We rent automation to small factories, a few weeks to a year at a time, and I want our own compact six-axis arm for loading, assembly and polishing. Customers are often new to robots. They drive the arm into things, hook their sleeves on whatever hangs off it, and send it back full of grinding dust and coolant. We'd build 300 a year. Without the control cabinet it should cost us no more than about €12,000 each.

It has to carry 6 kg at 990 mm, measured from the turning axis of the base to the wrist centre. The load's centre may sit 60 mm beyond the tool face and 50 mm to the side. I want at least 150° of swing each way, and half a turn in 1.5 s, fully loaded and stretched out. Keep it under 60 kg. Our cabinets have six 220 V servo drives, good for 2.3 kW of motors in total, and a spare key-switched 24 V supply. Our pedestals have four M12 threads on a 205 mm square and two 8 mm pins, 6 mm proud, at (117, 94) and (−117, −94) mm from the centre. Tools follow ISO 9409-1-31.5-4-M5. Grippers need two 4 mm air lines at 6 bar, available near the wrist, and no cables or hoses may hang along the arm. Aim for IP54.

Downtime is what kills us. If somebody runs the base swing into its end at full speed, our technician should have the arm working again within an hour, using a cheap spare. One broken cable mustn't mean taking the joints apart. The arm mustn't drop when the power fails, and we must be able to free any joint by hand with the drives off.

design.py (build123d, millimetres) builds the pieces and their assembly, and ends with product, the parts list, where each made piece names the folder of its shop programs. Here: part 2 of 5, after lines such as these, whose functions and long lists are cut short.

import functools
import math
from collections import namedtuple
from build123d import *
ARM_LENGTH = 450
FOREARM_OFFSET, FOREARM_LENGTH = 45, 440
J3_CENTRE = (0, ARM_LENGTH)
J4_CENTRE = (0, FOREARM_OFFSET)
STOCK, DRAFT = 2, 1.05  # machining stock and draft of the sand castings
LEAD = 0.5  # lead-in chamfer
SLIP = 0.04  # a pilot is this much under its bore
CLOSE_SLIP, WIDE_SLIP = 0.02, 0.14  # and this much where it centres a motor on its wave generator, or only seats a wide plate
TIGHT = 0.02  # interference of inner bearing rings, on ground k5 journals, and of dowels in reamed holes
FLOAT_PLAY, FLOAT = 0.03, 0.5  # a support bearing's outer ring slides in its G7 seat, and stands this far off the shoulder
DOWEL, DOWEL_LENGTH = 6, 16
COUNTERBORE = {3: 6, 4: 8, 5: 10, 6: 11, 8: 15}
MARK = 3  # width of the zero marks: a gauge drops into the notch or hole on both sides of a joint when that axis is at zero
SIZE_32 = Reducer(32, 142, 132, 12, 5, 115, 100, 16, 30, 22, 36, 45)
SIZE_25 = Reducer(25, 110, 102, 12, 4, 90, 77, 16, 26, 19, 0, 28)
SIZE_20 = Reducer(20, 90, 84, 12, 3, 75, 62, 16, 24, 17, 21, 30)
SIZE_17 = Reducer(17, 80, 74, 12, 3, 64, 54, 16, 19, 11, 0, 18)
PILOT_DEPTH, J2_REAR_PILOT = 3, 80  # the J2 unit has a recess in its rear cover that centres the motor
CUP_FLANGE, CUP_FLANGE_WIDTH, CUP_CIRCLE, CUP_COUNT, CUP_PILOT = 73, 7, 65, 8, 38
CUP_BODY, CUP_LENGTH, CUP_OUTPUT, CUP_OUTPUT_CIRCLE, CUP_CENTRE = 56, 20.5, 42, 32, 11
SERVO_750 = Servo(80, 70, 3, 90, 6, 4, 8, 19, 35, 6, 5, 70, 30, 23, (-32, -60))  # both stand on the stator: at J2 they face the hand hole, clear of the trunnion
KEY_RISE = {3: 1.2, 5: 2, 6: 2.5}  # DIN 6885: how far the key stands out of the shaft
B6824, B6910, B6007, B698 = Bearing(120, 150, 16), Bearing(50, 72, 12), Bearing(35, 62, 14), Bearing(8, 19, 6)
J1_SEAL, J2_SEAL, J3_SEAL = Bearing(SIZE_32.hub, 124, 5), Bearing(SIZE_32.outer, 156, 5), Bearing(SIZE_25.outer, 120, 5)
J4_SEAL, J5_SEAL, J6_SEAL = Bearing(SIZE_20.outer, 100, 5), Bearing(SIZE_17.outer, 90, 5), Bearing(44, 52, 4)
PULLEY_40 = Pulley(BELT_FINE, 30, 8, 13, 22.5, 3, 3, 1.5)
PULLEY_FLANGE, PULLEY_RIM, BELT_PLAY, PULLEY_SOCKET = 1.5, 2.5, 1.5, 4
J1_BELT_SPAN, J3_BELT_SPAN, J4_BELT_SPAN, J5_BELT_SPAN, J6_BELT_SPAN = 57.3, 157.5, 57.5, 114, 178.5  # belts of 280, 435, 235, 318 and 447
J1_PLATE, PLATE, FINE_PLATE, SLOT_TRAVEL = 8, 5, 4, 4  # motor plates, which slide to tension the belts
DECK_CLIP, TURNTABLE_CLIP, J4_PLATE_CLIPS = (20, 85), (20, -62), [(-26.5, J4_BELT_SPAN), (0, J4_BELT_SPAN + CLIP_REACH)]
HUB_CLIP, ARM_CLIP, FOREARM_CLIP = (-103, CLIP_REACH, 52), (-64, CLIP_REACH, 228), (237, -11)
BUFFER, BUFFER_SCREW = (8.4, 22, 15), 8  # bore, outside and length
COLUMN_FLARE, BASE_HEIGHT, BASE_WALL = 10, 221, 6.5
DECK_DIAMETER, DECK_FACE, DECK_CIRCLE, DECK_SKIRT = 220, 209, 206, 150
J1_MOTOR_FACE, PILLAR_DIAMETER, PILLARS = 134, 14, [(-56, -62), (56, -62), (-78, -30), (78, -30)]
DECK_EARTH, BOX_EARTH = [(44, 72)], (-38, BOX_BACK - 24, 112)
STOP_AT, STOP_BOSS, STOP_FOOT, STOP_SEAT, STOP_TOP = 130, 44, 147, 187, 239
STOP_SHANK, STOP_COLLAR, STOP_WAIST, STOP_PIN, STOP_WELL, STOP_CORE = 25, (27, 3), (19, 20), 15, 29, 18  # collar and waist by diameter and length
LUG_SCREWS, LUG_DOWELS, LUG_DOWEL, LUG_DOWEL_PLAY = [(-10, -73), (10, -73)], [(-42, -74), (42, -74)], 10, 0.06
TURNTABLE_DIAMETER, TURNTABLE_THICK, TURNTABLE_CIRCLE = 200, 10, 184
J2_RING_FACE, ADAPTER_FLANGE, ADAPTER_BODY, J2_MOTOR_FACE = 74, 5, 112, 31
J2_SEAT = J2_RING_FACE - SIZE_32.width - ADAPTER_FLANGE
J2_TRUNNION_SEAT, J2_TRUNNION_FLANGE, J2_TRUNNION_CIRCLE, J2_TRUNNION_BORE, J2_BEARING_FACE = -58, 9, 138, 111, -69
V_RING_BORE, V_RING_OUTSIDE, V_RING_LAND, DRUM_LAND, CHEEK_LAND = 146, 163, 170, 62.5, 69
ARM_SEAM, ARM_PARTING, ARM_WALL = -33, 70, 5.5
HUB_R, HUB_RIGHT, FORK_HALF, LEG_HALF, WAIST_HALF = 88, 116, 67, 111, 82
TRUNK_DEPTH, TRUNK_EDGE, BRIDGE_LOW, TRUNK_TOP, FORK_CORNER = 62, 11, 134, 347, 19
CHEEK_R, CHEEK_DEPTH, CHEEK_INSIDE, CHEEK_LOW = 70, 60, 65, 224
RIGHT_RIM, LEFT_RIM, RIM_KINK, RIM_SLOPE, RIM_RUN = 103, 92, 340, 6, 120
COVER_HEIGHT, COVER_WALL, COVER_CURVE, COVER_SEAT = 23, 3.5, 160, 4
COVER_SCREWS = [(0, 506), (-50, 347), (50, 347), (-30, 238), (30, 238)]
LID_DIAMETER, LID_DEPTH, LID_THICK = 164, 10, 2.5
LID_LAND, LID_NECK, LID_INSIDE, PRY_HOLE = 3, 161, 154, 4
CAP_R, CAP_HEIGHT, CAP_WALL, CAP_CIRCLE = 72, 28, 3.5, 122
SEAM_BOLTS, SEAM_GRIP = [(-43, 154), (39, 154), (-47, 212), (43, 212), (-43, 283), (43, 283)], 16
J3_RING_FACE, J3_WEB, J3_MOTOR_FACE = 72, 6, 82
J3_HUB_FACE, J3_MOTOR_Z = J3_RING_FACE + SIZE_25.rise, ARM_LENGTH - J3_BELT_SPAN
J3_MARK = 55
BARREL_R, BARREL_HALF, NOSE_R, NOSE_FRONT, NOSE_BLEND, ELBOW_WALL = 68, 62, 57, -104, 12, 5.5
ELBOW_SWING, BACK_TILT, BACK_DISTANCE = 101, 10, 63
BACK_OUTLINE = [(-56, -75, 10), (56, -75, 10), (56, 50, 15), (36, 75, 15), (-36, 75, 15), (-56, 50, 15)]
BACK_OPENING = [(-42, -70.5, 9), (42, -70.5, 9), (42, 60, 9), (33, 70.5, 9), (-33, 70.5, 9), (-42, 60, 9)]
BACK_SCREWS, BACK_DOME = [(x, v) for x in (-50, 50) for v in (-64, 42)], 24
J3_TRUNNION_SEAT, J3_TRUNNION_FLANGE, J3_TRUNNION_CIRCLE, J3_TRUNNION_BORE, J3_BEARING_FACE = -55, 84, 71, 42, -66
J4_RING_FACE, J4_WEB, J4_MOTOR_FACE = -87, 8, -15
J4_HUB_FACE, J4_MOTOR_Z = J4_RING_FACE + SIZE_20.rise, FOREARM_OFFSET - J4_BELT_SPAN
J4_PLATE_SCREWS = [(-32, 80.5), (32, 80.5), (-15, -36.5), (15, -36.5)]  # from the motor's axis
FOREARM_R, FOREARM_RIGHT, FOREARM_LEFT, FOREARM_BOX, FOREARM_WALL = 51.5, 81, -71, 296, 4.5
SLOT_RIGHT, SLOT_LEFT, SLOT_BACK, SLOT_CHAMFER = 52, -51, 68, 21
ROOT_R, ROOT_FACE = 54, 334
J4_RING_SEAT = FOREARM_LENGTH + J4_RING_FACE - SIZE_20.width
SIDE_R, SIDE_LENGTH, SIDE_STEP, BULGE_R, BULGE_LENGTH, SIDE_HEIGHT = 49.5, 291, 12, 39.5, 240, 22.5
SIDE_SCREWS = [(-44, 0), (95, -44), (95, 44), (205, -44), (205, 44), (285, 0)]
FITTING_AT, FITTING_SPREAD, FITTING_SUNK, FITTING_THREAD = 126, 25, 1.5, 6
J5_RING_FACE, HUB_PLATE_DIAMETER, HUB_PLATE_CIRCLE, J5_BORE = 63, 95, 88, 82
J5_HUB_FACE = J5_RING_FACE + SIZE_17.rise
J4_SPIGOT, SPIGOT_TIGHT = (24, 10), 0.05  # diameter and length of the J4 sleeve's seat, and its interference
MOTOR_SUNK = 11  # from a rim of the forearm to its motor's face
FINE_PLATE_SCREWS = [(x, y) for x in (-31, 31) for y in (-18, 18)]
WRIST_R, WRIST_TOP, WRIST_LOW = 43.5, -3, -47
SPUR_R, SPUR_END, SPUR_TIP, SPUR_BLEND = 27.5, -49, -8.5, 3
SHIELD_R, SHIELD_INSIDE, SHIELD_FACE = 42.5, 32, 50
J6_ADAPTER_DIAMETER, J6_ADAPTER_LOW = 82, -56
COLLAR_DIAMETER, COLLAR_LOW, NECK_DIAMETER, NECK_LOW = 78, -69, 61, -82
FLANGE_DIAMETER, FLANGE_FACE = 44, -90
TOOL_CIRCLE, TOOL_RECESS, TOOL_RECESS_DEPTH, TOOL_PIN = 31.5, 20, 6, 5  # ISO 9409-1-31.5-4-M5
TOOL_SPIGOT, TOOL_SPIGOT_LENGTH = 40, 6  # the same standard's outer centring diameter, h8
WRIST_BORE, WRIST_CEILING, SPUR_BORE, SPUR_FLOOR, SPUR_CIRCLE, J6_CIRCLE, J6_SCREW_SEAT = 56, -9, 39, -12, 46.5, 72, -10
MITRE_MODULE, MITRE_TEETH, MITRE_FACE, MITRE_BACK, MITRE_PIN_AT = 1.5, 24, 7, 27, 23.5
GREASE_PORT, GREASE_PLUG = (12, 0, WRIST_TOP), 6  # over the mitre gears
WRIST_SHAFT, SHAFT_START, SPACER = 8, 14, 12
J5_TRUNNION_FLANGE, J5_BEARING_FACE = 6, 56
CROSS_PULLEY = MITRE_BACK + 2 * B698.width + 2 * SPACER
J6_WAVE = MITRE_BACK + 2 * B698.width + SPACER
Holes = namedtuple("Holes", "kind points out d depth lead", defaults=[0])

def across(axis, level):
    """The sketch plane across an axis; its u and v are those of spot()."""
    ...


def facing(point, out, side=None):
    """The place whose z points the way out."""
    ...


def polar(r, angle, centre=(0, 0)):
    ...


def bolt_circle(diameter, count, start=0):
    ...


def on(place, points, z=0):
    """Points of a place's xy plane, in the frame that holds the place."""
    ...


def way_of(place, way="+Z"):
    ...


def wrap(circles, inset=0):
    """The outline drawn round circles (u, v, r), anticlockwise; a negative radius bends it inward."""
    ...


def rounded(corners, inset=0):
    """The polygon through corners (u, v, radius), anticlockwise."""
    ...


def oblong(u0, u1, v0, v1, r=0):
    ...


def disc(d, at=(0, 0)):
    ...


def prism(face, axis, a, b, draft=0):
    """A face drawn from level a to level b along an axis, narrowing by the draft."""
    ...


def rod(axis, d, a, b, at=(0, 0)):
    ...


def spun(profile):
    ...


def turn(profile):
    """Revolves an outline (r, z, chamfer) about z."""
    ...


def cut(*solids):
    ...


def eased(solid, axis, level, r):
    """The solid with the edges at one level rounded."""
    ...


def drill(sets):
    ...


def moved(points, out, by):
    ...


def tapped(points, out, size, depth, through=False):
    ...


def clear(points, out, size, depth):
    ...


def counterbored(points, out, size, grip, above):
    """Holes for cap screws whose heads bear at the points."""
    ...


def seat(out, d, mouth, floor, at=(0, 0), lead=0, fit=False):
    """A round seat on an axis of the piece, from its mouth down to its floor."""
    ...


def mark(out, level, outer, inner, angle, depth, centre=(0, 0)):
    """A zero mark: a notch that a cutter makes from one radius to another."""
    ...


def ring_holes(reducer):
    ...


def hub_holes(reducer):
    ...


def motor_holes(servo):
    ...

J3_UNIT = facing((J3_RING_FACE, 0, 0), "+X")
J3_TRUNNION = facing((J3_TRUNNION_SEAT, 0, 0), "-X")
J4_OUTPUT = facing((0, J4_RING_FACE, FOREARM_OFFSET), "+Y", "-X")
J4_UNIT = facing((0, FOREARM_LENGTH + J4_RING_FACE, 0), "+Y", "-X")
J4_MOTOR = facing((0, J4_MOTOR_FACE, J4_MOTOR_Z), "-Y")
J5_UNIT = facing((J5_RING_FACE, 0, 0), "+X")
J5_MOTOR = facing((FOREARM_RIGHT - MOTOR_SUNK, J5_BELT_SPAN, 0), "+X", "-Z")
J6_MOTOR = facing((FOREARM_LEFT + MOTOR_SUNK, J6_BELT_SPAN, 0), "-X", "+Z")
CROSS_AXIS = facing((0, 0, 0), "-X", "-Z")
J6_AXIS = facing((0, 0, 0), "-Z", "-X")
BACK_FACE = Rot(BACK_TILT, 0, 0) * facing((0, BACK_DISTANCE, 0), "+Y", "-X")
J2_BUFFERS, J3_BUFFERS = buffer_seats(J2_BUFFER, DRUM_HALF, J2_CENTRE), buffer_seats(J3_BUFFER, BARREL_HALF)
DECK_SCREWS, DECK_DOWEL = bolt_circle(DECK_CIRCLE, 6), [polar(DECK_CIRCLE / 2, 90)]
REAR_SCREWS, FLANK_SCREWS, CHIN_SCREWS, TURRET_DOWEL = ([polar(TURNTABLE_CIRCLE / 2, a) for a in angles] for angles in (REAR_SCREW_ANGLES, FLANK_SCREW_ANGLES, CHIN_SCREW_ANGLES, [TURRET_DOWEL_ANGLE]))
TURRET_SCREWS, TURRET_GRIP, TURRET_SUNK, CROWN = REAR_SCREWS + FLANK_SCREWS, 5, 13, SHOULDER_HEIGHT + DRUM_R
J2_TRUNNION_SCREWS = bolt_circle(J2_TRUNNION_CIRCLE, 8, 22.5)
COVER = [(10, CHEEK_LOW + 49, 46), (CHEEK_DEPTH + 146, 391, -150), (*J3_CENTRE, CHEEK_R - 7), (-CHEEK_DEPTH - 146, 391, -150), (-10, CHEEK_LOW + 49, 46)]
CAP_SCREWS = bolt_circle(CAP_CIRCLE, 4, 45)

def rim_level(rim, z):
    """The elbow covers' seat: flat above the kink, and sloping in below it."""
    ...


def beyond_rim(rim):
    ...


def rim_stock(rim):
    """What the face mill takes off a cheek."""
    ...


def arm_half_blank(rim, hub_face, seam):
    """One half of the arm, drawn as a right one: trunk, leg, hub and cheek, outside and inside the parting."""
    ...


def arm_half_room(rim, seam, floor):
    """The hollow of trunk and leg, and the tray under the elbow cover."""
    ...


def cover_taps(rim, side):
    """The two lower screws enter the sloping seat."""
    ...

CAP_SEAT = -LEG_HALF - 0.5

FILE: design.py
SIDE_HOLES = [
    seat("+X", V_RING_LAND, -FORK_HALF, -CHEEK_LAND),
    seat("+X", B6824.outside + FLOAT_PLAY, -CHEEK_LAND, J2_BEARING_FACE - B6824.width - FLOAT, lead=1, fit=True),
    seat("+X", B6910.outside + FLOAT_PLAY, -CHEEK_INSIDE, J3_BEARING_FACE - B6910.width - FLOAT, J3_CENTRE, 1, fit=True),
    *counterbored([(ARM_SEAM - SEAM_GRIP, *at) for at in SEAM_BOLTS], "-X", 6, SEAM_GRIP, 62),
    tapped([(CAP_SEAT, *at) for at in CAP_SCREWS], "-X", 4, 8.5, through=True),
    *cover_taps(LEFT_RIM, -1),
    Holes("flat", moved([ARM_CLIP], "+X", STOCK), "+X", 16, STOCK),
    tapped([ARM_CLIP], "+X", 5, 9),
    Holes("flat", moved([HUB_CLIP], "-X", STOCK), "-X", 16, STOCK),
    tapped([HUB_CLIP], "-X", 5, 8, through=True),
]


@functools.cache
def arm_side_blank():
    return arm_half_blank(LEFT_RIM, STOCK - CAP_SEAT, -ARM_SEAM).mirror(Plane.YZ)


@functools.cache
def arm_side_room():
    seam, floor, lip, bearing = -ARM_SEAM, CHEEK_INSIDE + ARM_WALL + 5, -CAP_SEAT - 8.5, B6824.width + 4 - J2_BEARING_FACE
    with BuildPart() as room:
        add(arm_half_room(LEFT_RIM, seam, floor))
        add(prism(oblong(-33, 33, J3_MOTOR_Z - 42, TRUNK_TOP - 16, 10), "X", 60, floor + 1))
        add(prism(oblong(-14, 14, ARM_CLIP[2] + 8, J3_MOTOR_Z, 6), "X", 60, floor + 1))  # down to the clip's strap
        add(prism(oblong(-38, 38, 40, 110, 5), "X", bearing, LEG_HALF - ARM_WALL))
        add(prism(oblong(-34, 34, 20, 63, 8), "X", bearing, STOCK - CAP_SEAT))
        bore = B6824.outside / 2 - 3
        add(facing((0, 0, 0), "+X") * spun([(0, FORK_HALF), (bore, FORK_HALF), (bore, bearing), (HUB_R - 7, bearing), (HUB_R - 7, lip), (53, lip), (53, STOCK - CAP_SEAT), (0, STOCK - CAP_SEAT)]))
        cut(rod("X", B6910.outside + 12, CHEEK_INSIDE, B6910.width + 4 - J3_BEARING_FACE, J3_CENTRE))
        add(rod("X", B6910.outside - 5, CHEEK_INSIDE, LEFT_RIM, J3_CENTRE))
        cut(rod("X", 12, -ARM_CLIP[0] - STOCK, floor, ARM_CLIP[1:]))
        x, y, z = HUB_CLIP
        cut(prism(wrap([(y, z, 6), (y + 24, z + 6, 7)]), "X", -x - 8, STOCK - x))
        cut([rod("X", 18, seam - STOCK, floor if z > CHEEK_LOW else LEG_HALF, (y, z)) for y, z in SEAM_BOLTS])
        cut([prism(oblong(*sorted((y, math.copysign(TRUNK_DEPTH, y))), z - 5, z + 5), "X", seam - STOCK, floor - 1 if z > CHEEK_LOW else LEG_HALF) for y, z in SEAM_BOLTS])
    return room.part.mirror(Plane.YZ)


def make_arm_side():
    with BuildPart() as side:
        add(arm_side_blank())
        cut(arm_side_room())
        split(bisect_by=across("X", ARM_SEAM), keep=Keep.BOTTOM)
        split(bisect_by=across("X", CAP_SEAT))
        cut(rim_stock(LEFT_RIM).mirror(Plane.YZ))
        drill(SIDE_HOLES)
    return side.part


# The elbow cover serves both cheeks; x = 0 is its flat rim, and z that of the upper arm.
COVER_SEATS = [(rim_level(0, z) + COVER_SEAT, y, z) for y, z in COVER_SCREWS]
ELBOW_COVER_HOLES = counterbored(COVER_SEATS, "+X", 4, COVER_SEAT + 0.5, 6)


def elbow_cover_body(inset):
    knee, high, start = RIM_KINK - 86, ARM_LENGTH + CHEEK_R + 10, -25
    crown = rounded([(COVER_HEIGHT - 70, knee - 70, 0), (COVER_HEIGHT, knee, COVER_CURVE), (COVER_HEIGHT, high, 0), (COVER_HEIGHT - 70, high, 0)], inset)
    body = (prism(wrap(COVER, inset + start * math.tan(math.radians(7))), "X", start, COVER_HEIGHT + 1, 7) & prism(crown, "Y", -99, 99)).solid()
    top = [f for f in body.faces() if f.normal_at().X > 0.5]
    return body.fillet(6 - inset, [e for f in top for e in f.edges() if sum(e in g.edges() for g in top) == 1])


def scallop(at, r, rise):
    return facing(at, "+X") * spun([(0, 0), (r, 0), (r + rise / 12, rise), (0, rise)])


@functools.cache
def elbow_cover_blank():
    with BuildPart() as cover:
        add(elbow_cover_body(0))
        add(beyond_rim(-STOCK), mode=Mode.INTERSECT)
        cut([scallop((x + 1, y, z), 7.5, 30) for x, y, z in COVER_SEATS])
    return cover.part


@functools.cache
def elbow_cover_room():
    with BuildPart() as room:
        add(elbow_cover_body(COVER_WALL))
        cut([scallop((x - 12, y, z), 6.5 + COVER_WALL, 42) for x, y, z in COVER_SEATS])
    return room.part


def make_elbow_cover():
    with BuildPart() as cover:
        add(elbow_cover_blank())
        cut(elbow_cover_room())
        add(beyond_rim(0), mode=Mode.INTERSECT)
        drill(ELBOW_COVER_HOLES)
    return cover.part


CAP_GRIP, CAP_BOSS = 18, 15  # the bosses run into the wall
CAP_HOLES = counterbored(on(Pos(0, 0, CAP_GRIP), CAP_SCREWS), "+Z", 4, CAP_GRIP, CAP_HEIGHT - CAP_GRIP)


@functools.cache
def shoulder_cap_blank():
    return eased(prism(disc(2 * CAP_R), "Z", -STOCK, CAP_HEIGHT, 5), "Z", CAP_HEIGHT, 6)


@functools.cache
def shoulder_cap_room():
    with BuildPart() as room:
        add(eased(prism(disc(2 * (CAP_R - CAP_WALL - 0.5)), "Z", -STOCK, CAP_HEIGHT - CAP_WALL, 5), "Z", CAP_HEIGHT - CAP_WALL, 3))
        cut([rod("Z", CAP_BOSS, -STOCK, CAP_HEIGHT, at) for at in CAP_SCREWS])
    return room.part


def make_shoulder_cap():
    with BuildPart() as cap:
        add(shoulder_cap_blank())
        cut(shoulder_cap_room())
        split(bisect_by=Plane.XY)
        drill(CAP_HOLES)
    return cap.part


J3_TRUNNION_SCREWS = bolt_circle(J3_TRUNNION_CIRCLE, 6)
J3_SEAT = J3_RING_FACE - SIZE_25.width
J4_PADS = on(J4_MOTOR, J4_PLATE_SCREWS, PLATE)
J4_PAD_FACES, J4_PAD_TAPS = Holes("flat", moved(J4_PADS, "+Y", STOCK), "+Y", 11, STOCK), tapped(J4_PADS, "+Y", 4, 9)
ELBOW_HOLES = [
    seat("+X", SIZE_25.outer, BARREL_HALF, J3_SEAT, lead=LEAD, fit=True),
    tapped(on(J3_UNIT, ring_holes(SIZE_25), -SIZE_25.width), "+X", 4, 9.5, through=True),
    tapped(on(J3_TRUNNION, J3_TRUNNION_SCREWS), "-X", 4, 8, through=True),
    seat("-Y", J4_SEAL.outside, NOSE_FRONT, NOSE_FRONT + J4_SEAL.width + 1, J4_CENTRE, LEAD, fit=True),
    seat("-Y", SIZE_20.outer + 3, NOSE_FRONT + J4_SEAL.width + 1, J4_RING_FACE + 4.5, J4_CENTRE),
    seat("-Y", SIZE_20.hub + 3, J4_RING_FACE + 4.5, J4_HUB_FACE - PILOT_DEPTH, J4_CENTRE),
    seat("-Y", SIZE_20.hub, J4_HUB_FACE - PILOT_DEPTH, J4_HUB_FACE, J4_CENTRE, LEAD, fit=True),
    seat("-Y", 48, J4_HUB_FACE, J4_HUB_FACE + J4_WEB + STOCK, J4_CENTRE),
    clear(on(J4_OUTPUT, hub_holes(SIZE_20), SIZE_20.rise), "-Y", 3, J4_WEB),
    J4_PAD_FACES,
    J4_PAD_TAPS,
    tapped(on(BACK_FACE, BACK_SCREWS), way_of(BACK_FACE), 4, 8, through=True),
    *[tapped(on(place, [(0, 0)]), way_of(place), BUFFER_SCREW, 12) for place in J3_BUFFERS],
    mark("+X", BARREL_HALF, CHEEK_R + 6, CHEEK_R - 3, J3_MARK, 1),
    mark("-Y", NOSE_FRONT, NOSE_R + MARK, NOSE_R - 2.5, 180, 3, J4_CENTRE),
]
J3_TRUNNION_PILOT = seat("-X", J3_TRUNNION_FLANGE, -BARREL_HALF, J3_TRUNNION_SEAT, lead=LEAD, fit=True)
J4_WEB_LAND = 70


@functools.cache
def elbow_blank():
    wide = BARREL_HALF + 2 * STOCK
    with BuildPart() as elbow:
        add(facing((0, 0, 0), "+X", "+Y") * rod("Z", 2 * BARREL_R, -2 * BARREL_HALF, 2 * BARREL_HALF))
        lean, start = math.tan(math.radians(DRAFT)), -BARREL_R - 20
        nose = spun([(0, start), (NOSE_R - start * lean, start), (NOSE_R - (STOCK - NOSE_FRONT) * lean, STOCK - NOSE_FRONT), (0, STOCK - NOSE_FRONT)])
        add(facing((0, 0, FOREARM_OFFSET), "-Y", "+Z") * nose)
        fillet([e for e in elbow.edges() if e.geom_type == GeomType.BSPLINE], NOSE_BLEND)
        _, y, z = J3_BUFFERS[0].position
        rib = wrap([(y, z, BUFFER[1] / 2 - 1), (0, z, BUFFER[1] / 2 + 1)])
        add(prism(rib, "X", -wide - 1, wide + 1))
        split(bisect_by=across("Y", 0))
        add(prism(rounded([(-wide + STOCK, NOSE_FRONT - 9, 0), (wide - STOCK, NOSE_FRONT - 9, 0), (wide, 0, 0), (-wide, 0, 0)]), "Z", -99, 120), mode=Mode.INTERSECT)
        parting = elbow.faces().sort_by(Axis.Y)[-1]
        rear = Solid.make_loft([parting.outer_wire(), Pos(0, 85, 0) * parting.outer_wire().scale(0.975, about=(0, 0, 0))], ruled=True)
        rear = rear.split(Plane(BACK_FACE * Pos(0, 0, STOCK)), Keep.BOTTOM)
        add(rear & rod("X", 2 * ELBOW_SWING + 1.6, -99, 99))
    return elbow.part


@functools.cache
def elbow_room():
    wall, half, flange = ELBOW_WALL, BARREL_HALF - ELBOW_WALL, Plane(BACK_FACE * Pos(0, 0, -8))
    web, s = J4_HUB_FACE + J4_WEB + STOCK, STOCK
    with BuildPart() as room:
        add(prism(wrap([(0, 0, BARREL_R - wall), (90, wall + 2.5 - BARREL_R, 0), (90, BARREL_R - wall - 2.5, 0)]), "X", -half, half))
        add(rod("Y", 2 * (NOSE_R - wall - 2), web, 90, J4_CENTRE) & rod("X", 2 * (ELBOW_SWING - wall), -99, 99) + rod("Y", 2 * (NOSE_R - wall - 2), web, 0, J4_CENTRE))
        split(bisect_by=flange, keep=Keep.BOTTOM)
        cut(rod("Y", 2 * NOSE_R, NOSE_FRONT, web, J4_CENTRE))
        add(BACK_FACE * prism(rounded(BACK_OPENING), "Z", -9, STOCK))
        cut(rod("X", SIZE_25.outer + 10, J3_SEAT - 9.5, BARREL_HALF), rod("X", J3_TRUNNION_FLANGE + 10, -BARREL_HALF, J3_TRUNNION_SEAT + 8))
        add(facing((0, 0, 0), "+X") * spun([(0, -70), (J3_TRUNNION_FLANGE / 2 - s, -70), (J3_TRUNNION_FLANGE / 2 - s, J3_TRUNNION_SEAT - s), (30, J3_TRUNNION_SEAT - s), (30, 0), (44, 0), (44, J3_SEAT + s), (SIZE_25.outer / 2 - s, J3_SEAT + s), (SIZE_25.outer / 2 - s, 70), (0, 70)]))
        add(facing((0, 0, FOREARM_OFFSET), "+Y") * spun([(0, NOSE_FRONT - s), (SIZE_20.outer / 2 - 0.5, NOSE_FRONT - s), (SIZE_20.outer / 2 - 0.5, J4_RING_FACE + 2.5), (SIZE_20.hub / 2 - s, J4_RING_FACE + 2.5), (SIZE_20.hub / 2 - s, J4_HUB_FACE - s), (22, J4_HUB_FACE - s), (22, web + 1), (0, web + 1)]))
        for x, y, z in J4_PADS:
            root = (1.4 * x, FOREARM_OFFSET + 1.4 * (z - FOREARM_OFFSET)) if z > 0 else (x, -BARREL_R)
            cut(prism(wrap([(x, z, 5), (*root, 7)]), "Y", y - 13, y - 2), rod("Y", 9.5, y - 3, y + STOCK, (x, z)))
    return room.part


def make_elbow_housing():
    with BuildPart() as elbow:
        add(elbow_blank())
        cut(elbow_room())
        add(prism(oblong(-BARREL_HALF, BARREL_HALF, NOSE_FRONT, 120), "Z", -99, 120), mode=Mode.INTERSECT)
        split(bisect_by=Plane(BACK_FACE), keep=Keep.BOTTOM)
        cut(rod("Y", J4_WEB_LAND, J4_HUB_FACE + J4_WEB, J4_HUB_FACE + J4_WEB + STOCK, J4_CENTRE))
        drill([*ELBOW_HOLES, J3_TRUNNION_PILOT])
    return elbow.part


BACK_FLANGE = 4
BACK_COVER_HOLES = [clear(on(Pos(), BACK_SCREWS), "-Z", 4, BACK_FLANGE)]
DOME = [(-43, -67, 22), (43, -67, 22), (43, 67, 22), (-43, 67, 22)]


@functools.cache
def back_cover_blank():
    with BuildPart() as cover:
        add(prism(rounded(BACK_OUTLINE), "Z", -STOCK, BACK_FLANGE, 3))
        add(eased(prism(rounded(DOME), "Z", BACK_FLANGE, BACK_DOME, 25), "Z", BACK_DOME, 12))
        fillet(cover.faces().filter_by(Plane.XY).sort_by(Axis.Z)[1].inner_wires()[0].edges(), 3)
    return cover.part


@functools.cache
def back_cover_room():
    return eased(prism(rounded(DOME, 4.5 - (BACK_FLANGE + STOCK) * math.tan(math.radians(25))), "Z", -STOCK, BACK_DOME - COVER_WALL, 25), "Z", BACK_DOME - COVER_WALL, 8)


def make_back_cover():
    with BuildPart() as cover:
        add(back_cover_blank())
        cut(back_cover_room())
        split(bisect_by=Plane.XY)
        drill(BACK_COVER_HOLES)
    return cover.part


HUB_PLATE_SCREWS = [polar(HUB_PLATE_CIRCLE / 2, a) for a in (-150, -90, -30, 30, 90, 150)]
FITTINGS = [(side * FITTING_SPREAD / 2, FITTING_AT, FOREARM_R - FITTING_SUNK) for side in (-1, 1)]
FINE_PADS = on(J5_MOTOR, FINE_PLATE_SCREWS), on(J6_MOTOR, FINE_PLATE_SCREWS)
SLEEVE_COLLAR, FINE_SLEEVE_COLLAR = (46, 3), (34, 3)  # diameter and thickness
J4_COLLAR_SEAT, WEB_THICK = J4_RING_SEAT - FINE_SLEEVE_COLLAR[1], 6.5
WEB_FACES = FOREARM_RIGHT - MOTOR_SUNK - 1.5, FOREARM_LEFT + MOTOR_SUNK + 1.5
J5_SEAL_SEAT = seat("-X", J5_SEAL.outside, SLOT_RIGHT, SLOT_RIGHT + J5_SEAL.width + 2, fit=True)

FOREARM_HOLES = [
    seat("+X", HUB_PLATE_DIAMETER, FOREARM_RIGHT, J5_HUB_FACE, lead=LEAD, fit=True),
    seat("+X", J5_BORE, J5_HUB_FACE, SLOT_RIGHT),
    tapped(on(J5_UNIT, HUB_PLATE_SCREWS + SIDE_SCREWS[:1], SIZE_17.rise), "+X", 3, 9),
    tapped([(FOREARM_RIGHT, *at) for at in SIDE_SCREWS[1:]], "+X", 3, 8),
    Holes("flat", moved(FINE_PADS[0], "+X", STOCK), "+X", 13, STOCK),
    tapped(FINE_PADS[0], "+X", 4, 8, through=True),
    seat("-X", B6007.outside + FLOAT_PLAY, FOREARM_LEFT, FLOAT - J5_BEARING_FACE, lead=1, fit=True),
    seat("-X", 2 * SPUR_R + 2, FLOAT - J5_BEARING_FACE, SLOT_LEFT),
    tapped([(FOREARM_LEFT, *at) for at in SIDE_SCREWS], "-X", 3, 8),
    Holes("flat", moved(FINE_PADS[1], "-X", STOCK), "-X", 13, STOCK),
    tapped(FINE_PADS[1], "-X", 4, 8, through=True),
    seat("+Y", SIZE_20.outer, ROOT_FACE, J4_RING_SEAT, lead=LEAD, fit=True),
    seat("+Y", FINE_SLEEVE_COLLAR[0] + 0.4, J4_RING_SEAT, J4_COLLAR_SEAT),
    seat("+Y", J4_SPIGOT[0], J4_COLLAR_SEAT, J4_COLLAR_SEAT - J4_SPIGOT[1] - 0.5, lead=LEAD, fit=True),
    tapped(on(J4_UNIT, ring_holes(SIZE_20), -SIZE_20.width), "+Y", 3, 12),
    tapped([(WEB_FACES[1], *FOREARM_CLIP)], "-X", 5, WEB_THICK, through=True),
    mark("+Y", ROOT_FACE, ROOT_R + MARK, ROOT_R - 1, 180, 3),
    Holes("ream", [(SLOT_RIGHT + 10, 0, -FOREARM_R)], "-Z", MARK, 4),  # the zero mark of J5
    Holes("flat", moved(FITTINGS, "+Z", FITTING_SUNK), "+Z", 14, FITTING_SUNK),
    tapped(FITTINGS, "+Z", FITTING_THREAD, FOREARM_WALL + 3 - FITTING_SUNK, through=True),
]


def side_outline(r, length, corner):
    return [(0, 0, r), (length - corner, corner - r, corner), (length - corner, r - corner, corner)]


@functools.cache
def forearm_blank():
    right, left, r = FOREARM_RIGHT + STOCK + 1, FOREARM_LEFT - STOCK - 1, FOREARM_R
    with BuildPart() as forearm:
        add(prism(wrap([(0, 0, r), (FOREARM_BOX - 19, 18 - r, 18), (FOREARM_BOX, 0, 0), (FOREARM_BOX - 19, r - 18, 18)]), "X", left, right))
        add(prism(rounded([(left + 1, -r - 1, 0), (right - 1, -r - 1, 0), (right, 0, 0), (right - 1, r + 1, 0), (left + 1, r + 1, 0), (left, 0, 0)]), "Y", -r - 1, ROOT_FACE), mode=Mode.INTERSECT)
        with BuildSketch(across("Y", FOREARM_BOX - 22)):
            with Locations(((right + left) / 2, 0)):
                Ellipse((right - left) / 2 - 5, r - 1)
        with BuildSketch(across("Y", ROOT_FACE - 14)):
            Circle(ROOT_R)
        loft(ruled=True)
        end = ROOT_FACE + STOCK
        add(rod("Y", 2 * ROOT_R, ROOT_FACE - 14, end + 1) & prism(rounded([(0, -r - 9, 0), (end, -r - 9, 0), (end + 1, 0, 0), (end, r + 9, 0), (0, r + 9, 0)]), "X", -99, 99))
        levels = [(-r - 1, SLOT_CHAMFER + 1), (SLOT_CHAMFER - r, 0), (0, 0), (r - SLOT_CHAMFER, 0), (r + 1, SLOT_CHAMFER + 1)]
        slot = [(across("Z", z) * oblong(SLOT_LEFT - abs(z) / 60, SLOT_RIGHT + abs(z) / 60, -r - 20, SLOT_BACK + back + abs(z) / 60, 10)).outer_wire() for z, back in levels]
        cut(Solid.make_loft(slot, ruled=True))
        mouth = [e for e in forearm.edges() if all(SLOT_LEFT - 2 < p.X < SLOT_RIGHT + 2 and p.Y < SLOT_BACK + 2 * SLOT_CHAMFER and math.hypot(min(p.Y, 0), p.Z) > r - 0.6 for p in e.positions((0, 0.5, 1)))]
        fillet(mouth, 4)
    return forearm.part


@functools.cache
def forearm_room():
    wall, r, right, left = FOREARM_WALL, FOREARM_R - FOREARM_WALL, FOREARM_RIGHT + STOCK + 1, FOREARM_LEFT - STOCK - 1
    front, back = SLOT_BACK + wall + 1, FOREARM_BOX - wall - 2
    tray = wrap(side_outline(SIDE_R - COVER_WALL - 0.5, SIDE_LENGTH - COVER_WALL - 0.5, 14))
    lugs = [rod("X", 10, left - 1, right + 1, at) for at in SIDE_SCREWS]
    with BuildPart() as room:
        add(prism(rounded([(front, SLOT_CHAMFER - r - 2, 4), (front + SLOT_CHAMFER - 2, -r, 4), (back, -r, 14), (back, r, 14), (front + SLOT_CHAMFER - 2, r, 4), (front, r - SLOT_CHAMFER + 2, 4)]), "X", WEB_FACES[1] + WEB_THICK, WEB_FACES[0] - WEB_THICK))
        cut([rod("Z", 17, r - 3, r + 1, at[:2]) for at in FITTINGS])
        with BuildSketch(across("Y", back - 14)):
            Ellipse(48, r - 3)
        with BuildSketch(across("Y", J4_COLLAR_SEAT - J4_SPIGOT[1])):
            Circle(36)
        loft(ruled=True)
        add(prism(tray, "X", WEB_FACES[0], right) - rod("X", HUB_PLATE_DIAMETER + 10, 0, right) - lugs)
        add(prism(tray, "X", WEB_FACES[1], left) - rod("X", B6007.outside + 12, 0, left) - lugs)
        cut([rod("X", 11, x - 5 * math.copysign(1, x), x + STOCK * math.copysign(1, x), (y, z)) for pads in FINE_PADS for x, y, z in pads])
        for side, (y0, y1, half) in ((right, (J5_BELT_SPAN - 24, J5_BELT_SPAN + 36, 23)), (right, (J5_BELT_SPAN + 50, 268, 34)), (left, (J6_BELT_SPAN - 24, J6_BELT_SPAN + 36, 23)), (left, (96, J6_BELT_SPAN - 36, 34)), (left, (J6_BELT_SPAN + 48, 268, 34))):
            add(prism(oblong(y0, y1, -half, half, 5), "X", 0, side))
        cut(prism(wrap([(*FOREARM_CLIP, 7), (FOREARM_CLIP[0] - 13, FOREARM_CLIP[1] - 6, 9)]), "X", WEB_FACES[1], WEB_FACES[1] + WEB_THICK))
        add([rod("X", J5_BORE - 2 * STOCK, SLOT_RIGHT, right), rod("X", 2 * SPUR_R - 1, SLOT_LEFT, left)])
    return room.part


def make_forearm():
    with BuildPart() as forearm:
        add(forearm_blank())
        cut(forearm_room())
        add(prism(oblong(FOREARM_LEFT, FOREARM_RIGHT, -99, ROOT_FACE), "Z", -99, 99), mode=Mode.INTERSECT)
        drill([*FOREARM_HOLES, J5_SEAL_SEAT])
    return forearm.part


# The wrist cover serves both sides; x = 0 is its rim, and y and z are those of the forearm.
SIDE_SEAT, SIDE_SCALLOP, SCALLOP_DRAFT = 4, 4.6, 5
WRIST_COVER_HOLES = counterbored([(SIDE_SEAT, *at) for at in SIDE_SCREWS], "+X", 3, SIDE_SEAT, 2)


def wrist_cover_body(inset):
    step, top = SIDE_STEP - inset, SIDE_HEIGHT - inset
    skirt = eased(prism(wrap(side_outline(SIDE_R, SIDE_LENGTH, 16), inset), "X", -STOCK, step, 4), "X", step, 5 - inset)
    body = skirt + eased(prism(wrap(side_outline(BULGE_R, BULGE_LENGTH, 16), inset), "X", step - 1, top, 4), "X", top, 8 - inset)
    return body.fillet(2.5, body.faces().filter_by(Plane.YZ).sort_by(Axis.X)[1].inner_wires()[0].edges())


def open_scallop(y, z):
    """It runs from its screw out through the nearest side of the cover."""
    outside = (y, z + math.copysign(2 * SIDE_SCALLOP, z)) if z else (y + math.copysign(2 * SIDE_SCALLOP, y), z)
    return prism(wrap([(y, z, SIDE_SCALLOP), (*outside, SIDE_SCALLOP)]), "X", SIDE_SEAT + 1, SIDE_HEIGHT + 1, -SCALLOP_DRAFT)


@functools.cache
def wrist_cover_blank():
    with BuildPart() as cover:
        add(wrist_cover_body(0))
        cut([open_scallop(*at) for at in SIDE_SCREWS])
    return cover.part


@functools.cache
def wrist_cover_room():
    with BuildPart() as room:
        add(wrist_cover_body(COVER_WALL))
        cut([scallop((-STOCK - 1, *at), 4 + COVER_WALL, 30) for at in SIDE_SCREWS])
    return room.part


def make_wrist_cover():
    with BuildPart() as cover:
        add(wrist_cover_blank())
        cut(wrist_cover_room())
        split(bisect_by=Plane.YZ)
        drill(WRIST_COVER_HOLES)
    return cover.part


J5_SEAT = J5_RING_FACE - SIZE_17.width
SPUR_SCREWS = bolt_circle(SPUR_CIRCLE, 4, 45)
J6_SCREWS = [polar(J6_CIRCLE / 2, a + b) for a in (90, 270) for b in (-22.5, 22.5)]
WRIST_HOLES = [
    seat("+X", SIZE_17.outer, SHIELD_FACE, J5_SEAT, lead=LEAD, fit=True),
    tapped(on(J5_UNIT, ring_holes(SIZE_17), -SIZE_17.width), "+X", 3, 7.5),
    seat("-X", SPUR_BORE, SPUR_END, SPUR_FLOOR, lead=LEAD, fit=True),
    tapped(on(CROSS_AXIS, SPUR_SCREWS, -SPUR_END), "-X", 3, 9),
    seat("-Z", WRIST_BORE, WRIST_LOW, WRIST_CEILING, lead=LEAD, fit=True),
    clear(on(J6_AXIS, J6_SCREWS, -WRIST_LOW), "-Z", 4, J6_SCREW_SEAT - WRIST_LOW),
    Holes("flat", on(J6_AXIS, J6_SCREWS, -WRIST_TOP), "+Z", COUNTERBORE[4], WRIST_TOP - J6_SCREW_SEAT),
    tapped([GREASE_PORT], "+Z", GREASE_PLUG, WRIST_TOP - WRIST_CEILING, through=True),
    mark("+X", SHIELD_FACE, SHIELD_R + MARK, SHIELD_R + 0.7, 0, 8),
]


@functools.cache
def wrist_blank():
    low, right, left = WRIST_LOW - STOCK, SHIELD_FACE + STOCK, SPUR_END - STOCK

    def within(outline):
        return prism(outline, "Y", 0, 60, DRAFT) + prism(outline, "Y", 0, -60, DRAFT)

    with BuildPart() as wrist:
        add([rod("Z", 2 * WRIST_R, low - 2, 0), rod("X", 2 * SHIELD_R, 0, right + 2)])
        add(within(rounded([(-60, low - 1, 0), (right + 1, low - 1, 0), (right + 1, 60, 0), (SHIELD_INSIDE, 60, 0), (SHIELD_INSIDE, WRIST_TOP, 3), (-60, WRIST_TOP, 0)])), mode=Mode.INTERSECT)
        fillet([e for e in wrist.edges() if e.geom_type == GeomType.BSPLINE and (e @ 0.5).Z < WRIST_TOP - 9], 3)
        top = [f for f in wrist.faces() if f.bounding_box().min.Z > WRIST_TOP - 1 and f.bounding_box().max.X < SHIELD_INSIDE + 1]
        fillet([e for f in top for e in f.edges() if sum(e in g.edges() for g in top) == 1], 2)
        spur = (rod("X", 2 * SPUR_R, left - 2, 0) & within(oblong(left - 1, SPUR_TIP, -60, 60))).solid()
        add(spur.fillet(2.5, [e for e in spur.edges() if e.geom_type == GeomType.ELLIPSE and (e @ 0.5).X > SPUR_TIP - 1]))
        fillet([e for e in wrist.edges() if all(abs(math.hypot(p.Y, p.Z) - SPUR_R) < 0.01 and abs(math.hypot(p.X, p.Y) - WRIST_R) < 0.01 for p in e.positions((0, 0.5, 1)))], SPUR_BLEND)
    return wrist.part


@functools.cache
def wrist_room():
    return rod("Z", WRIST_BORE - 2 * STOCK, WRIST_LOW - 2 * STOCK, WRIST_CEILING - STOCK) + rod("X", SPUR_BORE - 2 * STOCK, SPUR_END - 2 * STOCK, SPUR_FLOOR - STOCK)


def make_wrist_housing():
    with BuildPart() as wrist:
        add(wrist_blank())
        cut(wrist_room())
        add(prism(oblong(SPUR_END, SHIELD_FACE, -99, 99), "Z", WRIST_LOW, 99), mode=Mode.INTERSECT)
        drill(WRIST_HOLES)
    return wrist.part


# ================================================================ Turned pieces
# An outline is (r, z, chamfer); a pilot's clearance comes off its own diameter.
def pilot(d, slip=SLIP):
    return (d - slip) / 2


def journal(bearing):
    return (bearing.bore + TIGHT) / 2


DECK_THICK, DECK_GRIP = BASE_HEIGHT - DECK_FACE, 5.5
DECK = [(SIZE_32.hub / 2 + 1, 0), (SIZE_32.outer / 2, 0), (SIZE_32.outer / 2, -5, LEAD), (DECK_SKIRT / 2, -5), (DECK_SKIRT / 2, 0), (pilot(DECK_DIAMETER, WIDE_SLIP), 0, LEAD), (pilot(DECK_DIAMETER, WIDE_SLIP), DECK_THICK),
        (J1_SEAL.outside / 2, DECK_THICK, LEAD), (J1_SEAL.outside / 2, DECK_THICK - J1_SEAL.width), (SIZE_32.hub / 2 + 1, DECK_THICK - J1_SEAL.width)]
DECK_HOLES = [
    tapped(on(Pos(0, 0, DECK_THICK), ring_holes(SIZE_32) + [DECK_CLIP]), "+Z", 5, DECK_THICK, through=True),
    tapped(on(Pos(0, 0, DECK_THICK), DECK_EARTH), "+Z", 4, DECK_THICK, through=True),
    *counterbored(on(Pos(0, 0, DECK_GRIP), PILLARS), "+Z", 5, DECK_GRIP, DECK_THICK - DECK_GRIP),
    *counterbored(on(Pos(0, 0, DECK_GRIP), DECK_SCREWS), "+Z", 6, DECK_GRIP, DECK_THICK - DECK_GRIP),
    Holes("ream through", on(Pos(0, 0, DECK_THICK), DECK_DOWEL), "+Z", DOWEL + TIGHT, DECK_THICK),
]


def make_deck():
    with BuildPart() as deck:
        turn(DECK)
        drill(DECK_HOLES)
    return deck.part


# Four pillars hang the J1 motor from the deck, and lead its heat there.
PILLAR_LENGTH = DECK_FACE - J1_MOTOR_FACE - J1_PLATE
PILLAR = [(0, 0), (PILLAR_DIAMETER / 2, 0, LEAD), (PILLAR_DIAMETER / 2, PILLAR_LENGTH, LEAD), (0, PILLAR_LENGTH)]
PILLAR_HOLES = [tapped([(0, 0, 0)], "-Z", 5, 13), tapped([(0, 0, PILLAR_LENGTH)], "+Z", 5, 13)]


def make_motor_pillar():
    with BuildPart() as pillar:
        turn(PILLAR)
        drill(PILLAR_HOLES)
    return pillar.part


J1_SLEEVE, J3_SLEEVE, J4_SLEEVE = (33, 29, 86), (J3_TRUNNION_BORE + 0.1, 37, 26), (18.5, 16.5, 86)  # outside, bore and length
J3_SLEEVE_COLLAR = (48, 2)
J2_GROMMET, GROMMET_COLLAR, GROMMET_MOUTH = (J2_TRUNNION_BORE + 0.1, 105, 30), (126, 2), 2
TURNTABLE = [(J1_SLEEVE[0] / 2, SLEEVE_COLLAR[1]), (SLEEVE_COLLAR[0] / 2 + 0.2, SLEEVE_COLLAR[1]), (SLEEVE_COLLAR[0] / 2 + 0.2, 0, LEAD), (SIZE_32.hub / 2, 0), (SIZE_32.hub / 2, -PILOT_DEPTH, LEAD), (SIZE_32.hub / 2 + 4, -PILOT_DEPTH),
             (SIZE_32.hub / 2 + 4, 0), (pilot(TURNTABLE_DIAMETER, WIDE_SLIP), 0), (pilot(TURNTABLE_DIAMETER, WIDE_SLIP), TURNTABLE_THICK, LEAD), (J1_SLEEVE[0] / 2, TURNTABLE_THICK, 3)]
TURNTABLE_HOLES = [
    clear(on(Pos(0, 0, TURNTABLE_THICK), hub_holes(SIZE_32)), "+Z", 5, TURNTABLE_THICK),
    tapped(on(Pos(0, 0, TURNTABLE_THICK), TURRET_SCREWS + CHIN_SCREWS), "+Z", 6, TURNTABLE_THICK, through=True),
    clear(on(Pos(0, 0, TURNTABLE_THICK), LUG_SCREWS), "+Z", 6, TURNTABLE_THICK),
    Holes("ream through", on(Pos(0, 0, TURNTABLE_THICK), LUG_DOWELS), "+Z", LUG_DOWEL - TIGHT, TURNTABLE_THICK),
    tapped(on(Pos(0, 0, TURNTABLE_THICK), [TURNTABLE_CLIP]), "+Z", 5, TURNTABLE_THICK, through=True),
    Holes("ream through", on(Pos(0, 0, TURNTABLE_THICK), TURRET_DOWEL), "+Z", DOWEL - TIGHT, TURNTABLE_THICK),
]


def make_turntable():
    with BuildPart() as plate:
        turn(TURNTABLE)
        drill(TURNTABLE_HOLES)
    return plate.part


STOP_ROOT = STOP_SEAT + STOP_COLLAR[1]
STOP_PIN_OUTLINE = [(0, STOP_FOOT + 1), (pilot(STOP_SHANK), STOP_FOOT + 1, 1), (pilot(STOP_SHANK), STOP_SEAT), (STOP_COLLAR[0] / 2, STOP_SEAT), (STOP_COLLAR[0] / 2, STOP_ROOT), (STOP_WAIST[0] / 2, STOP_ROOT, 1.5),
                    (STOP_PIN / 2, STOP_ROOT + STOP_WAIST[1]), (STOP_PIN / 2, STOP_TOP, 1), (0, STOP_TOP)]


def make_stop_pin():  # of soft steel, so that it bends and doesn't snap; a set screw inside the box holds it
    with BuildPart() as pin:
        turn(STOP_PIN_OUTLINE)
    return pin.part


def sleeve_outline(sleeve, collar, mouth=0.4):
    outside, bore, length = sleeve
    return [(bore / 2, 0, 1), (collar[0] / 2, 0), (collar[0] / 2, collar[1]), (outside / 2, collar[1]), (outside / 2, length, 0.3), (bore / 2, length, mouth)]


GROMMET_OUTLINE = sleeve_outline(J2_GROMMET, GROMMET_COLLAR, GROMMET_MOUTH)


def make_j2_grommet():  # it lines the trunnion past both its edges; its collar is shut in between the trunnion and the turret
    with BuildPart() as grommet:
        turn(GROMMET_OUTLINE)
    return grommet.part


def make_j1_sleeve():
    with BuildPart() as sleeve:
        turn(sleeve_outline(J1_SLEEVE, SLEEVE_COLLAR))
    return sleeve.part


def make_j3_sleeve():
    with BuildPart() as sleeve:
        turn(sleeve_outline(J3_SLEEVE, J3_SLEEVE_COLLAR))
    return sleeve.part


# The J4 sleeve is of steel and pressed into the forearm, so that the harness can't bend it onto the pulley. It is coated with PTFE, and its mouth is flared where the harness turns away.
J4_FLARE = (2.5, 10)  # on the radius, and its length
J4_SLEEVE_OUTLINE = [(J4_SLEEVE[1] / 2, J4_FLARE[1] - J4_SPIGOT[1]), (J4_SLEEVE[1] / 2 + J4_FLARE[0], -J4_SPIGOT[1], LEAD), ((J4_SPIGOT[0] + SPIGOT_TIGHT) / 2, -J4_SPIGOT[1], LEAD), ((J4_SPIGOT[0] + SPIGOT_TIGHT) / 2, 0),
                     *sleeve_outline(J4_SLEEVE, FINE_SLEEVE_COLLAR)[1:]]


def make_j4_sleeve():
    with BuildPart() as sleeve:
        turn(J4_SLEEVE_OUTLINE)
    return sleeve.part


# The adapter centres the J2 motor on the reducer itself, and stands clear of the turret's bore.
ADAPTER_LENGTH, ADAPTER_RIM = J2_SEAT + ADAPTER_FLANGE - J2_MOTOR_FACE, SIZE_32.outer - 1
J2_ADAPTER = [(SERVO_750.pilot / 2, 0, LEAD), (ADAPTER_BODY / 2, 0, 1), (ADAPTER_BODY / 2, ADAPTER_LENGTH - ADAPTER_FLANGE), (ADAPTER_RIM / 2, ADAPTER_LENGTH - ADAPTER_FLANGE, LEAD), (ADAPTER_RIM / 2, ADAPTER_LENGTH),
              (pilot(J2_REAR_PILOT, CLOSE_SLIP), ADAPTER_LENGTH), (pilot(J2_REAR_PILOT, CLOSE_SLIP), ADAPTER_LENGTH + PILOT_DEPTH - 0.5, LEAD), (SERVO_750.pilot / 2, ADAPTER_LENGTH + PILOT_DEPTH - 0.5)]
J2_ADAPTER_HOLES = [tapped(on(Pos(), motor_holes(SERVO_750)), "-Z", 6, ADAPTER_LENGTH, through=True), clear(on(Pos(0, 0, ADAPTER_LENGTH - ADAPTER_FLANGE), ring_holes(SIZE_32)), "-Z", 5, ADAPTER_FLANGE)]


def make_j2_adapter():
    with BuildPart() as adapter:
        turn(J2_ADAPTER)
        drill(J2_ADAPTER_HOLES)
    return adapter.part


def trunnion_outline(bore, flange, thick, shoulder, bearing):
    end = shoulder + bearing.width + 1
    return [(bore / 2, 0, 1), (pilot(flange), 0, LEAD), (pilot(flange), thick), (bearing.bore / 2 + 3.5, thick), (bearing.bore / 2 + 3.5, shoulder), (journal(bearing), shoulder), (journal(bearing), end, 1), (bore / 2, end, 1)]


J3_TRUNNION_THICK, TRUNNION_SINK = J3_TRUNNION_SEAT + BARREL_HALF, 4.2
J2_TRUNNION_OUTLINE = [(J2_TRUNNION_BORE / 2, GROMMET_COLLAR[1], 1), (GROMMET_COLLAR[0] / 2 + 0.4, GROMMET_COLLAR[1]), (GROMMET_COLLAR[0] / 2 + 0.4, 0, 0.3),
                       *trunnion_outline(J2_TRUNNION_BORE, B6824.outside, J2_TRUNNION_FLANGE, J2_TRUNNION_SEAT - J2_BEARING_FACE, B6824)[1:]]
J2_TRUNNION_HOLES = counterbored(on(Pos(0, 0, J2_TRUNNION_FLANGE - TRUNNION_SINK), J2_TRUNNION_SCREWS), "+Z", 4, J2_TRUNNION_FLANGE - TRUNNION_SINK, TRUNNION_SINK)
J3_TRUNNION_OUTLINE = trunnion_outline(J3_TRUNNION_BORE, J3_TRUNNION_FLANGE, J3_TRUNNION_THICK, J3_TRUNNION_SEAT - J3_BEARING_FACE, B6910)
J3_TRUNNION_HOLES = counterbored(on(Pos(0, 0, J3_TRUNNION_THICK - TRUNNION_SINK), J3_TRUNNION_SCREWS), "+Z", 4, J3_TRUNNION_THICK - TRUNNION_SINK, TRUNNION_SINK)


def make_j2_trunnion():
    with BuildPart() as trunnion:
        turn(J2_TRUNNION_OUTLINE)
        drill(J2_TRUNNION_HOLES)
    return trunnion.part


def make_j3_trunnion():
    with BuildPart() as trunnion:
        turn(J3_TRUNNION_OUTLINE)
        drill(J3_TRUNNION_HOLES)
    return trunnion.part


LID = [(0, 0), (pilot(LID_DIAMETER, WIDE_SLIP), 0, 0.3), (pilot(LID_DIAMETER, WIDE_SLIP), LID_LAND), (LID_NECK / 2, LID_LAND), (LID_NECK / 2, LID_DEPTH, 0.3), (LID_INSIDE / 2, LID_DEPTH), (LID_INSIDE / 2, LID_THICK), (0, LID_THICK)]


def make_shoulder_lid():  # two set screws hold its neck; a pin in the pry hole levers it out by its land, which is too short to wedge
    with BuildPart() as lid:
        turn(LID)
    return lid.part


HUB_PLATE_THICK, FINE_SINK = FOREARM_RIGHT - J5_HUB_FACE, 3.2
HUB_PLATE = [(11, 0), (SIZE_17.hub / 2, 0), (SIZE_17.hub / 2, -PILOT_DEPTH, LEAD), (SIZE_17.hub / 2 + 4, -PILOT_DEPTH), (SIZE_17.hub / 2 + 4, 0), (pilot(HUB_PLATE_DIAMETER), 0, LEAD), (pilot(HUB_PLATE_DIAMETER), HUB_PLATE_THICK), (11, HUB_PLATE_THICK)]
HUB_PLATE_HOLES = [
    *counterbored(on(Pos(0, 0, HUB_PLATE_THICK - FINE_SINK), hub_holes(SIZE_17) + HUB_PLATE_SCREWS), "+Z", 3, HUB_PLATE_THICK - FINE_SINK, FINE_SINK),
    clear(on(Pos(0, 0, HUB_PLATE_THICK), SIDE_SCREWS[:1]), "+Z", 3, HUB_PLATE_THICK),
]


def make_hub_plate():
    with BuildPart() as plate:
        turn(HUB_PLATE)
        drill(HUB_PLATE_HOLES)
    return plate.part


# The wrist's two shaft carriers are drawn from the wrist centre outward.
def bearing_pair(second):
    """The inside of a carrier, from its outer end inward: two seats and the shoulder between them."""
    r, first = B698.outside / 2, MITRE_BACK + B698.width
    return [(r, second), (r - 1.5, second), (r - 1.5, first), (r, first), (r, MITRE_BACK, 0.3)]


SPUR_TOP, SPUR_SEAT = J5_TRUNNION_FLANGE - SPUR_END, J5_TRUNNION_FLANGE - SPUR_END - FINE_SINK
J5_TRUNNION = [(13, MITRE_BACK, LEAD), (13, -SPUR_END - 8), (pilot(SPUR_BORE), -SPUR_END - 8, LEAD), (pilot(SPUR_BORE), -SPUR_END), (SPUR_R, -SPUR_END), (SPUR_R, SPUR_TOP), (B6007.bore / 2 + 2.5, SPUR_TOP), (B6007.bore / 2 + 2.5, J5_BEARING_FACE),
               (journal(B6007), J5_BEARING_FACE), (journal(B6007), J5_BEARING_FACE + B6007.width + 1, 1), (B698.outside / 2, J5_BEARING_FACE + B6007.width + 1, LEAD), *bearing_pair(CROSS_PULLEY - B698.width)]
J5_TRUNNION_HOLES = counterbored(on(Pos(0, 0, SPUR_SEAT), SPUR_SCREWS), "+Z", 3, SPUR_SEAT + SPUR_END, FINE_SINK)


def make_j5_trunnion():
    with BuildPart() as trunnion:
        turn(J5_TRUNNION)
        drill(J5_TRUNNION_HOLES)
    return trunnion.part


CUP_FACE, CUP_SCREWS, CUP_GRIP = -J6_ADAPTER_LOW, bolt_circle(CUP_CIRCLE, CUP_COUNT), 3
J6_ADAPTER = [(14, MITRE_BACK, LEAD), (14, -WRIST_LOW - 5), (pilot(WRIST_BORE), -WRIST_LOW - 5, LEAD), (pilot(WRIST_BORE), -WRIST_LOW), (J6_ADAPTER_DIAMETER / 2, -WRIST_LOW), (J6_ADAPTER_DIAMETER / 2, CUP_FACE, 0.3),
              (CUP_PILOT / 2, CUP_FACE, LEAD), (CUP_PILOT / 2, CUP_FACE - PILOT_DEPTH - 0.5), (B698.outside / 2, CUP_FACE - PILOT_DEPTH - 0.5, 0.3), *bearing_pair(J6_WAVE - B698.width)]
J6_ADAPTER_HOLES = [
    *counterbored(on(Pos(0, 0, CUP_FACE - CUP_GRIP), CUP_SCREWS), "-Z", 3, CUP_GRIP, CUP_FACE - CUP_GRIP + WRIST_LOW),
    tapped(on(Pos(0, 0, -WRIST_LOW), J6_SCREWS), "-Z", 4, CUP_FACE + WRIST_LOW, through=True),
]


def make_j6_adapter():
    with BuildPart() as adapter:
        turn(J6_ADAPTER)
        drill(J6_ADAPTER_HOLES)
    return adapter.part


CUP_STEP, CUP_END, J6_SEAL_FACE = CUP_FACE + CUP_FLANGE_WIDTH, CUP_FACE + CUP_LENGTH, -NECK_LOW - 1 - J6_SEAL.width
RETAINING_RING = [(CUP_FLANGE / 2, CUP_FACE + 0.3, LEAD), (COLLAR_DIAMETER / 2, CUP_FACE + 0.3), (COLLAR_DIAMETER / 2, -COLLAR_LOW, 0.3), (NECK_DIAMETER / 2, -COLLAR_LOW), (NECK_DIAMETER / 2, -NECK_LOW, 0.3), (FLANGE_DIAMETER / 2 + 1, -NECK_LOW),
                  (FLANGE_DIAMETER / 2 + 1, -NECK_LOW - 1), (J6_SEAL.outside / 2, -NECK_LOW - 1), (J6_SEAL.outside / 2, CUP_END, 0.3), (CUP_BODY / 2 + 0.25, CUP_END), (CUP_BODY / 2 + 0.25, CUP_STEP, LEAD), (CUP_FLANGE / 2, CUP_STEP)]
RETAINING_RING_HOLES = [tapped(on(Pos(0, 0, CUP_STEP), CUP_SCREWS), "-Z", 3, -COLLAR_LOW - CUP_STEP, through=True), mark("+Z", -NECK_LOW, NECK_DIAMETER / 2 + MARK, NECK_DIAMETER / 2 - 0.5, 90, 3)]


def make_retaining_ring():
    with BuildPart() as ring:
        turn(RETAINING_RING)
        drill(RETAINING_RING_HOLES)
    return ring.part


# The tool flange has the holes, recess and spigot of ISO 9409-1-31.5-4-M5; tools centre in the recess of 20 H7 or on the spigot of 40 h8.
FLANGE_SCREWS, FLANGE_GRIP, FLANGE_SHOULDER = bolt_circle(CUP_OUTPUT_CIRCLE, CUP_COUNT, 22.5), 10, -FLANGE_FACE - TOOL_SPIGOT_LENGTH
TOOL_FLANGE = [(0, CUP_END - PILOT_DEPTH), (pilot(CUP_CENTRE), CUP_END - PILOT_DEPTH, LEAD), (pilot(CUP_CENTRE), CUP_END), (FLANGE_DIAMETER / 2, CUP_END, LEAD), (FLANGE_DIAMETER / 2, FLANGE_SHOULDER, 0.3),
               (pilot(TOOL_SPIGOT, CLOSE_SLIP), FLANGE_SHOULDER), (pilot(TOOL_SPIGOT, CLOSE_SLIP), -FLANGE_FACE, LEAD),
               (TOOL_RECESS / 2, -FLANGE_FACE, LEAD), (TOOL_RECESS / 2, -FLANGE_FACE - TOOL_RECESS_DEPTH), (0, -FLANGE_FACE - TOOL_RECESS_DEPTH)]
TOOL_FLANGE_HOLES = [
    *counterbored(on(Pos(0, 0, CUP_END + FLANGE_GRIP), FLANGE_SCREWS), "+Z", 3, FLANGE_GRIP, -FLANGE_FACE - CUP_END - FLANGE_GRIP),
    tapped(on(Pos(0, 0, -FLANGE_FACE), bolt_circle(TOOL_CIRCLE, 4, 45)), "+Z", 5, 8),
    Holes("ream", on(Pos(0, 0, -FLANGE_FACE), [(TOOL_CIRCLE / 2, 0)]), "+Z", TOOL_PIN, 6),
    mark("+Z", FLANGE_SHOULDER, FLANGE_DIAMETER / 2 + MARK, FLANGE_DIAMETER / 2 + 0.5, 90, 2),
]


def make_tool_flange():
    with BuildPart() as flange:
        turn(TOOL_FLANGE)
        drill(TOOL_FLANGE_HOLES)
    return flange.part


KEY_WIDTH, KEY_LENGTH, KEY_BACK, MITRE_PIN, SHAFT_TAP = 3, 10, 8, 3, 8  # as wide as the key of the 100 W motors, whose pulley it takes; its middle is KEY_BACK from the shaft's end
KEY_FLOOR = WRIST_SHAFT / 2 + KEY_RISE[KEY_WIDTH] - KEY_WIDTH
CROSS_END, J6_SHAFT_END = CROSS_PULLEY + PULLEY_40.length - 0.5, J6_WAVE + 15


def shaft_outline(end):
    return [(0, SHAFT_START), (WRIST_SHAFT / 2, SHAFT_START, LEAD), (WRIST_SHAFT / 2, end, LEAD), (0, end)]


def shaft_holes(end):
    return [tapped([(0, 0, end)], "+Z", 3, SHAFT_TAP), Holes("ream through", [(WRIST_SHAFT / 2, 0, MITRE_PIN_AT)], "+X", MITRE_PIN - TIGHT, WRIST_SHAFT)]


def wrist_shaft(end):
    with BuildPart() as shaft:
        turn(shaft_outline(end))
        drill(shaft_holes(end))
        with BuildSketch(across("X", KEY_FLOOR)):
            with Locations((0, end - KEY_BACK)):
                SlotOverall(KEY_LENGTH, KEY_WIDTH, rotation=90)
        extrude(amount=KEY_WIDTH, mode=Mode.SUBTRACT)
    return shaft.part


def make_cross_shaft():
    return wrist_shaft(CROSS_END)


def make_j6_shaft():
    return wrist_shaft(J6_SHAFT_END)


SPACER_TUBE = [(WRIST_SHAFT / 2 + 0.1, 0), (5.5, 0), (5.5, SPACER), (WRIST_SHAFT / 2 + 0.1, SPACER)]


def make_spacer():
    with BuildPart() as spacer:
        turn(SPACER_TUBE)
    return spacer.part


# Pulleys: hub, one flange and teeth; a washer on the shaft's end is the second flange.
# At J1 and J4 the two pulleys face each other, so each guides one edge of the belt, and the washer only holds the hub
# At J3 the reducer's pulley guides both edges; the motor's takes the J4 end washer too, which stays clear of the cover where that curves in
def tip_radius(pulley):
    return round(pulley.teeth * pulley.belt.pitch / (2 * math.pi) - pulley.belt.line, 2)


def teeth_start(pulley):
    return pulley.length - pulley.belt.width - BELT_PLAY

def pulley_outline(pulley, reducer=None):
    r, start, bore = tip_radius(pulley), teeth_start(pulley), pulley.bore / 2
    inside = [(bore, PULLEY_SOCKET), (reducer.shaft / 2, PULLEY_SOCKET), (reducer.shaft / 2, 0, LEAD)] if reducer else [(bore, 0, 0.3)]
    return [(pulley.hub / 2, 0), (pulley.hub / 2, start - PULLEY_FLANGE), (r + PULLEY_RIM, start - PULLEY_FLANGE), (r + PULLEY_RIM, start), (r, start), (r, pulley.length), (bore, pulley.length, 0.3), *inside]


def shaft_end_holes(reducer):
    return bolt_circle((reducer.bore + reducer.shaft) / 2, 4, 45)


def pulley_holes(pulley, reducer):
    return [clear(on(Pos(0, 0, pulley.length), shaft_end_holes(reducer)), "+Z", 3, pulley.length - PULLEY_SOCKET)]


def keyway_top(shaft, key):
    return shaft / 2 + KEY_RISE[key] + 0.2
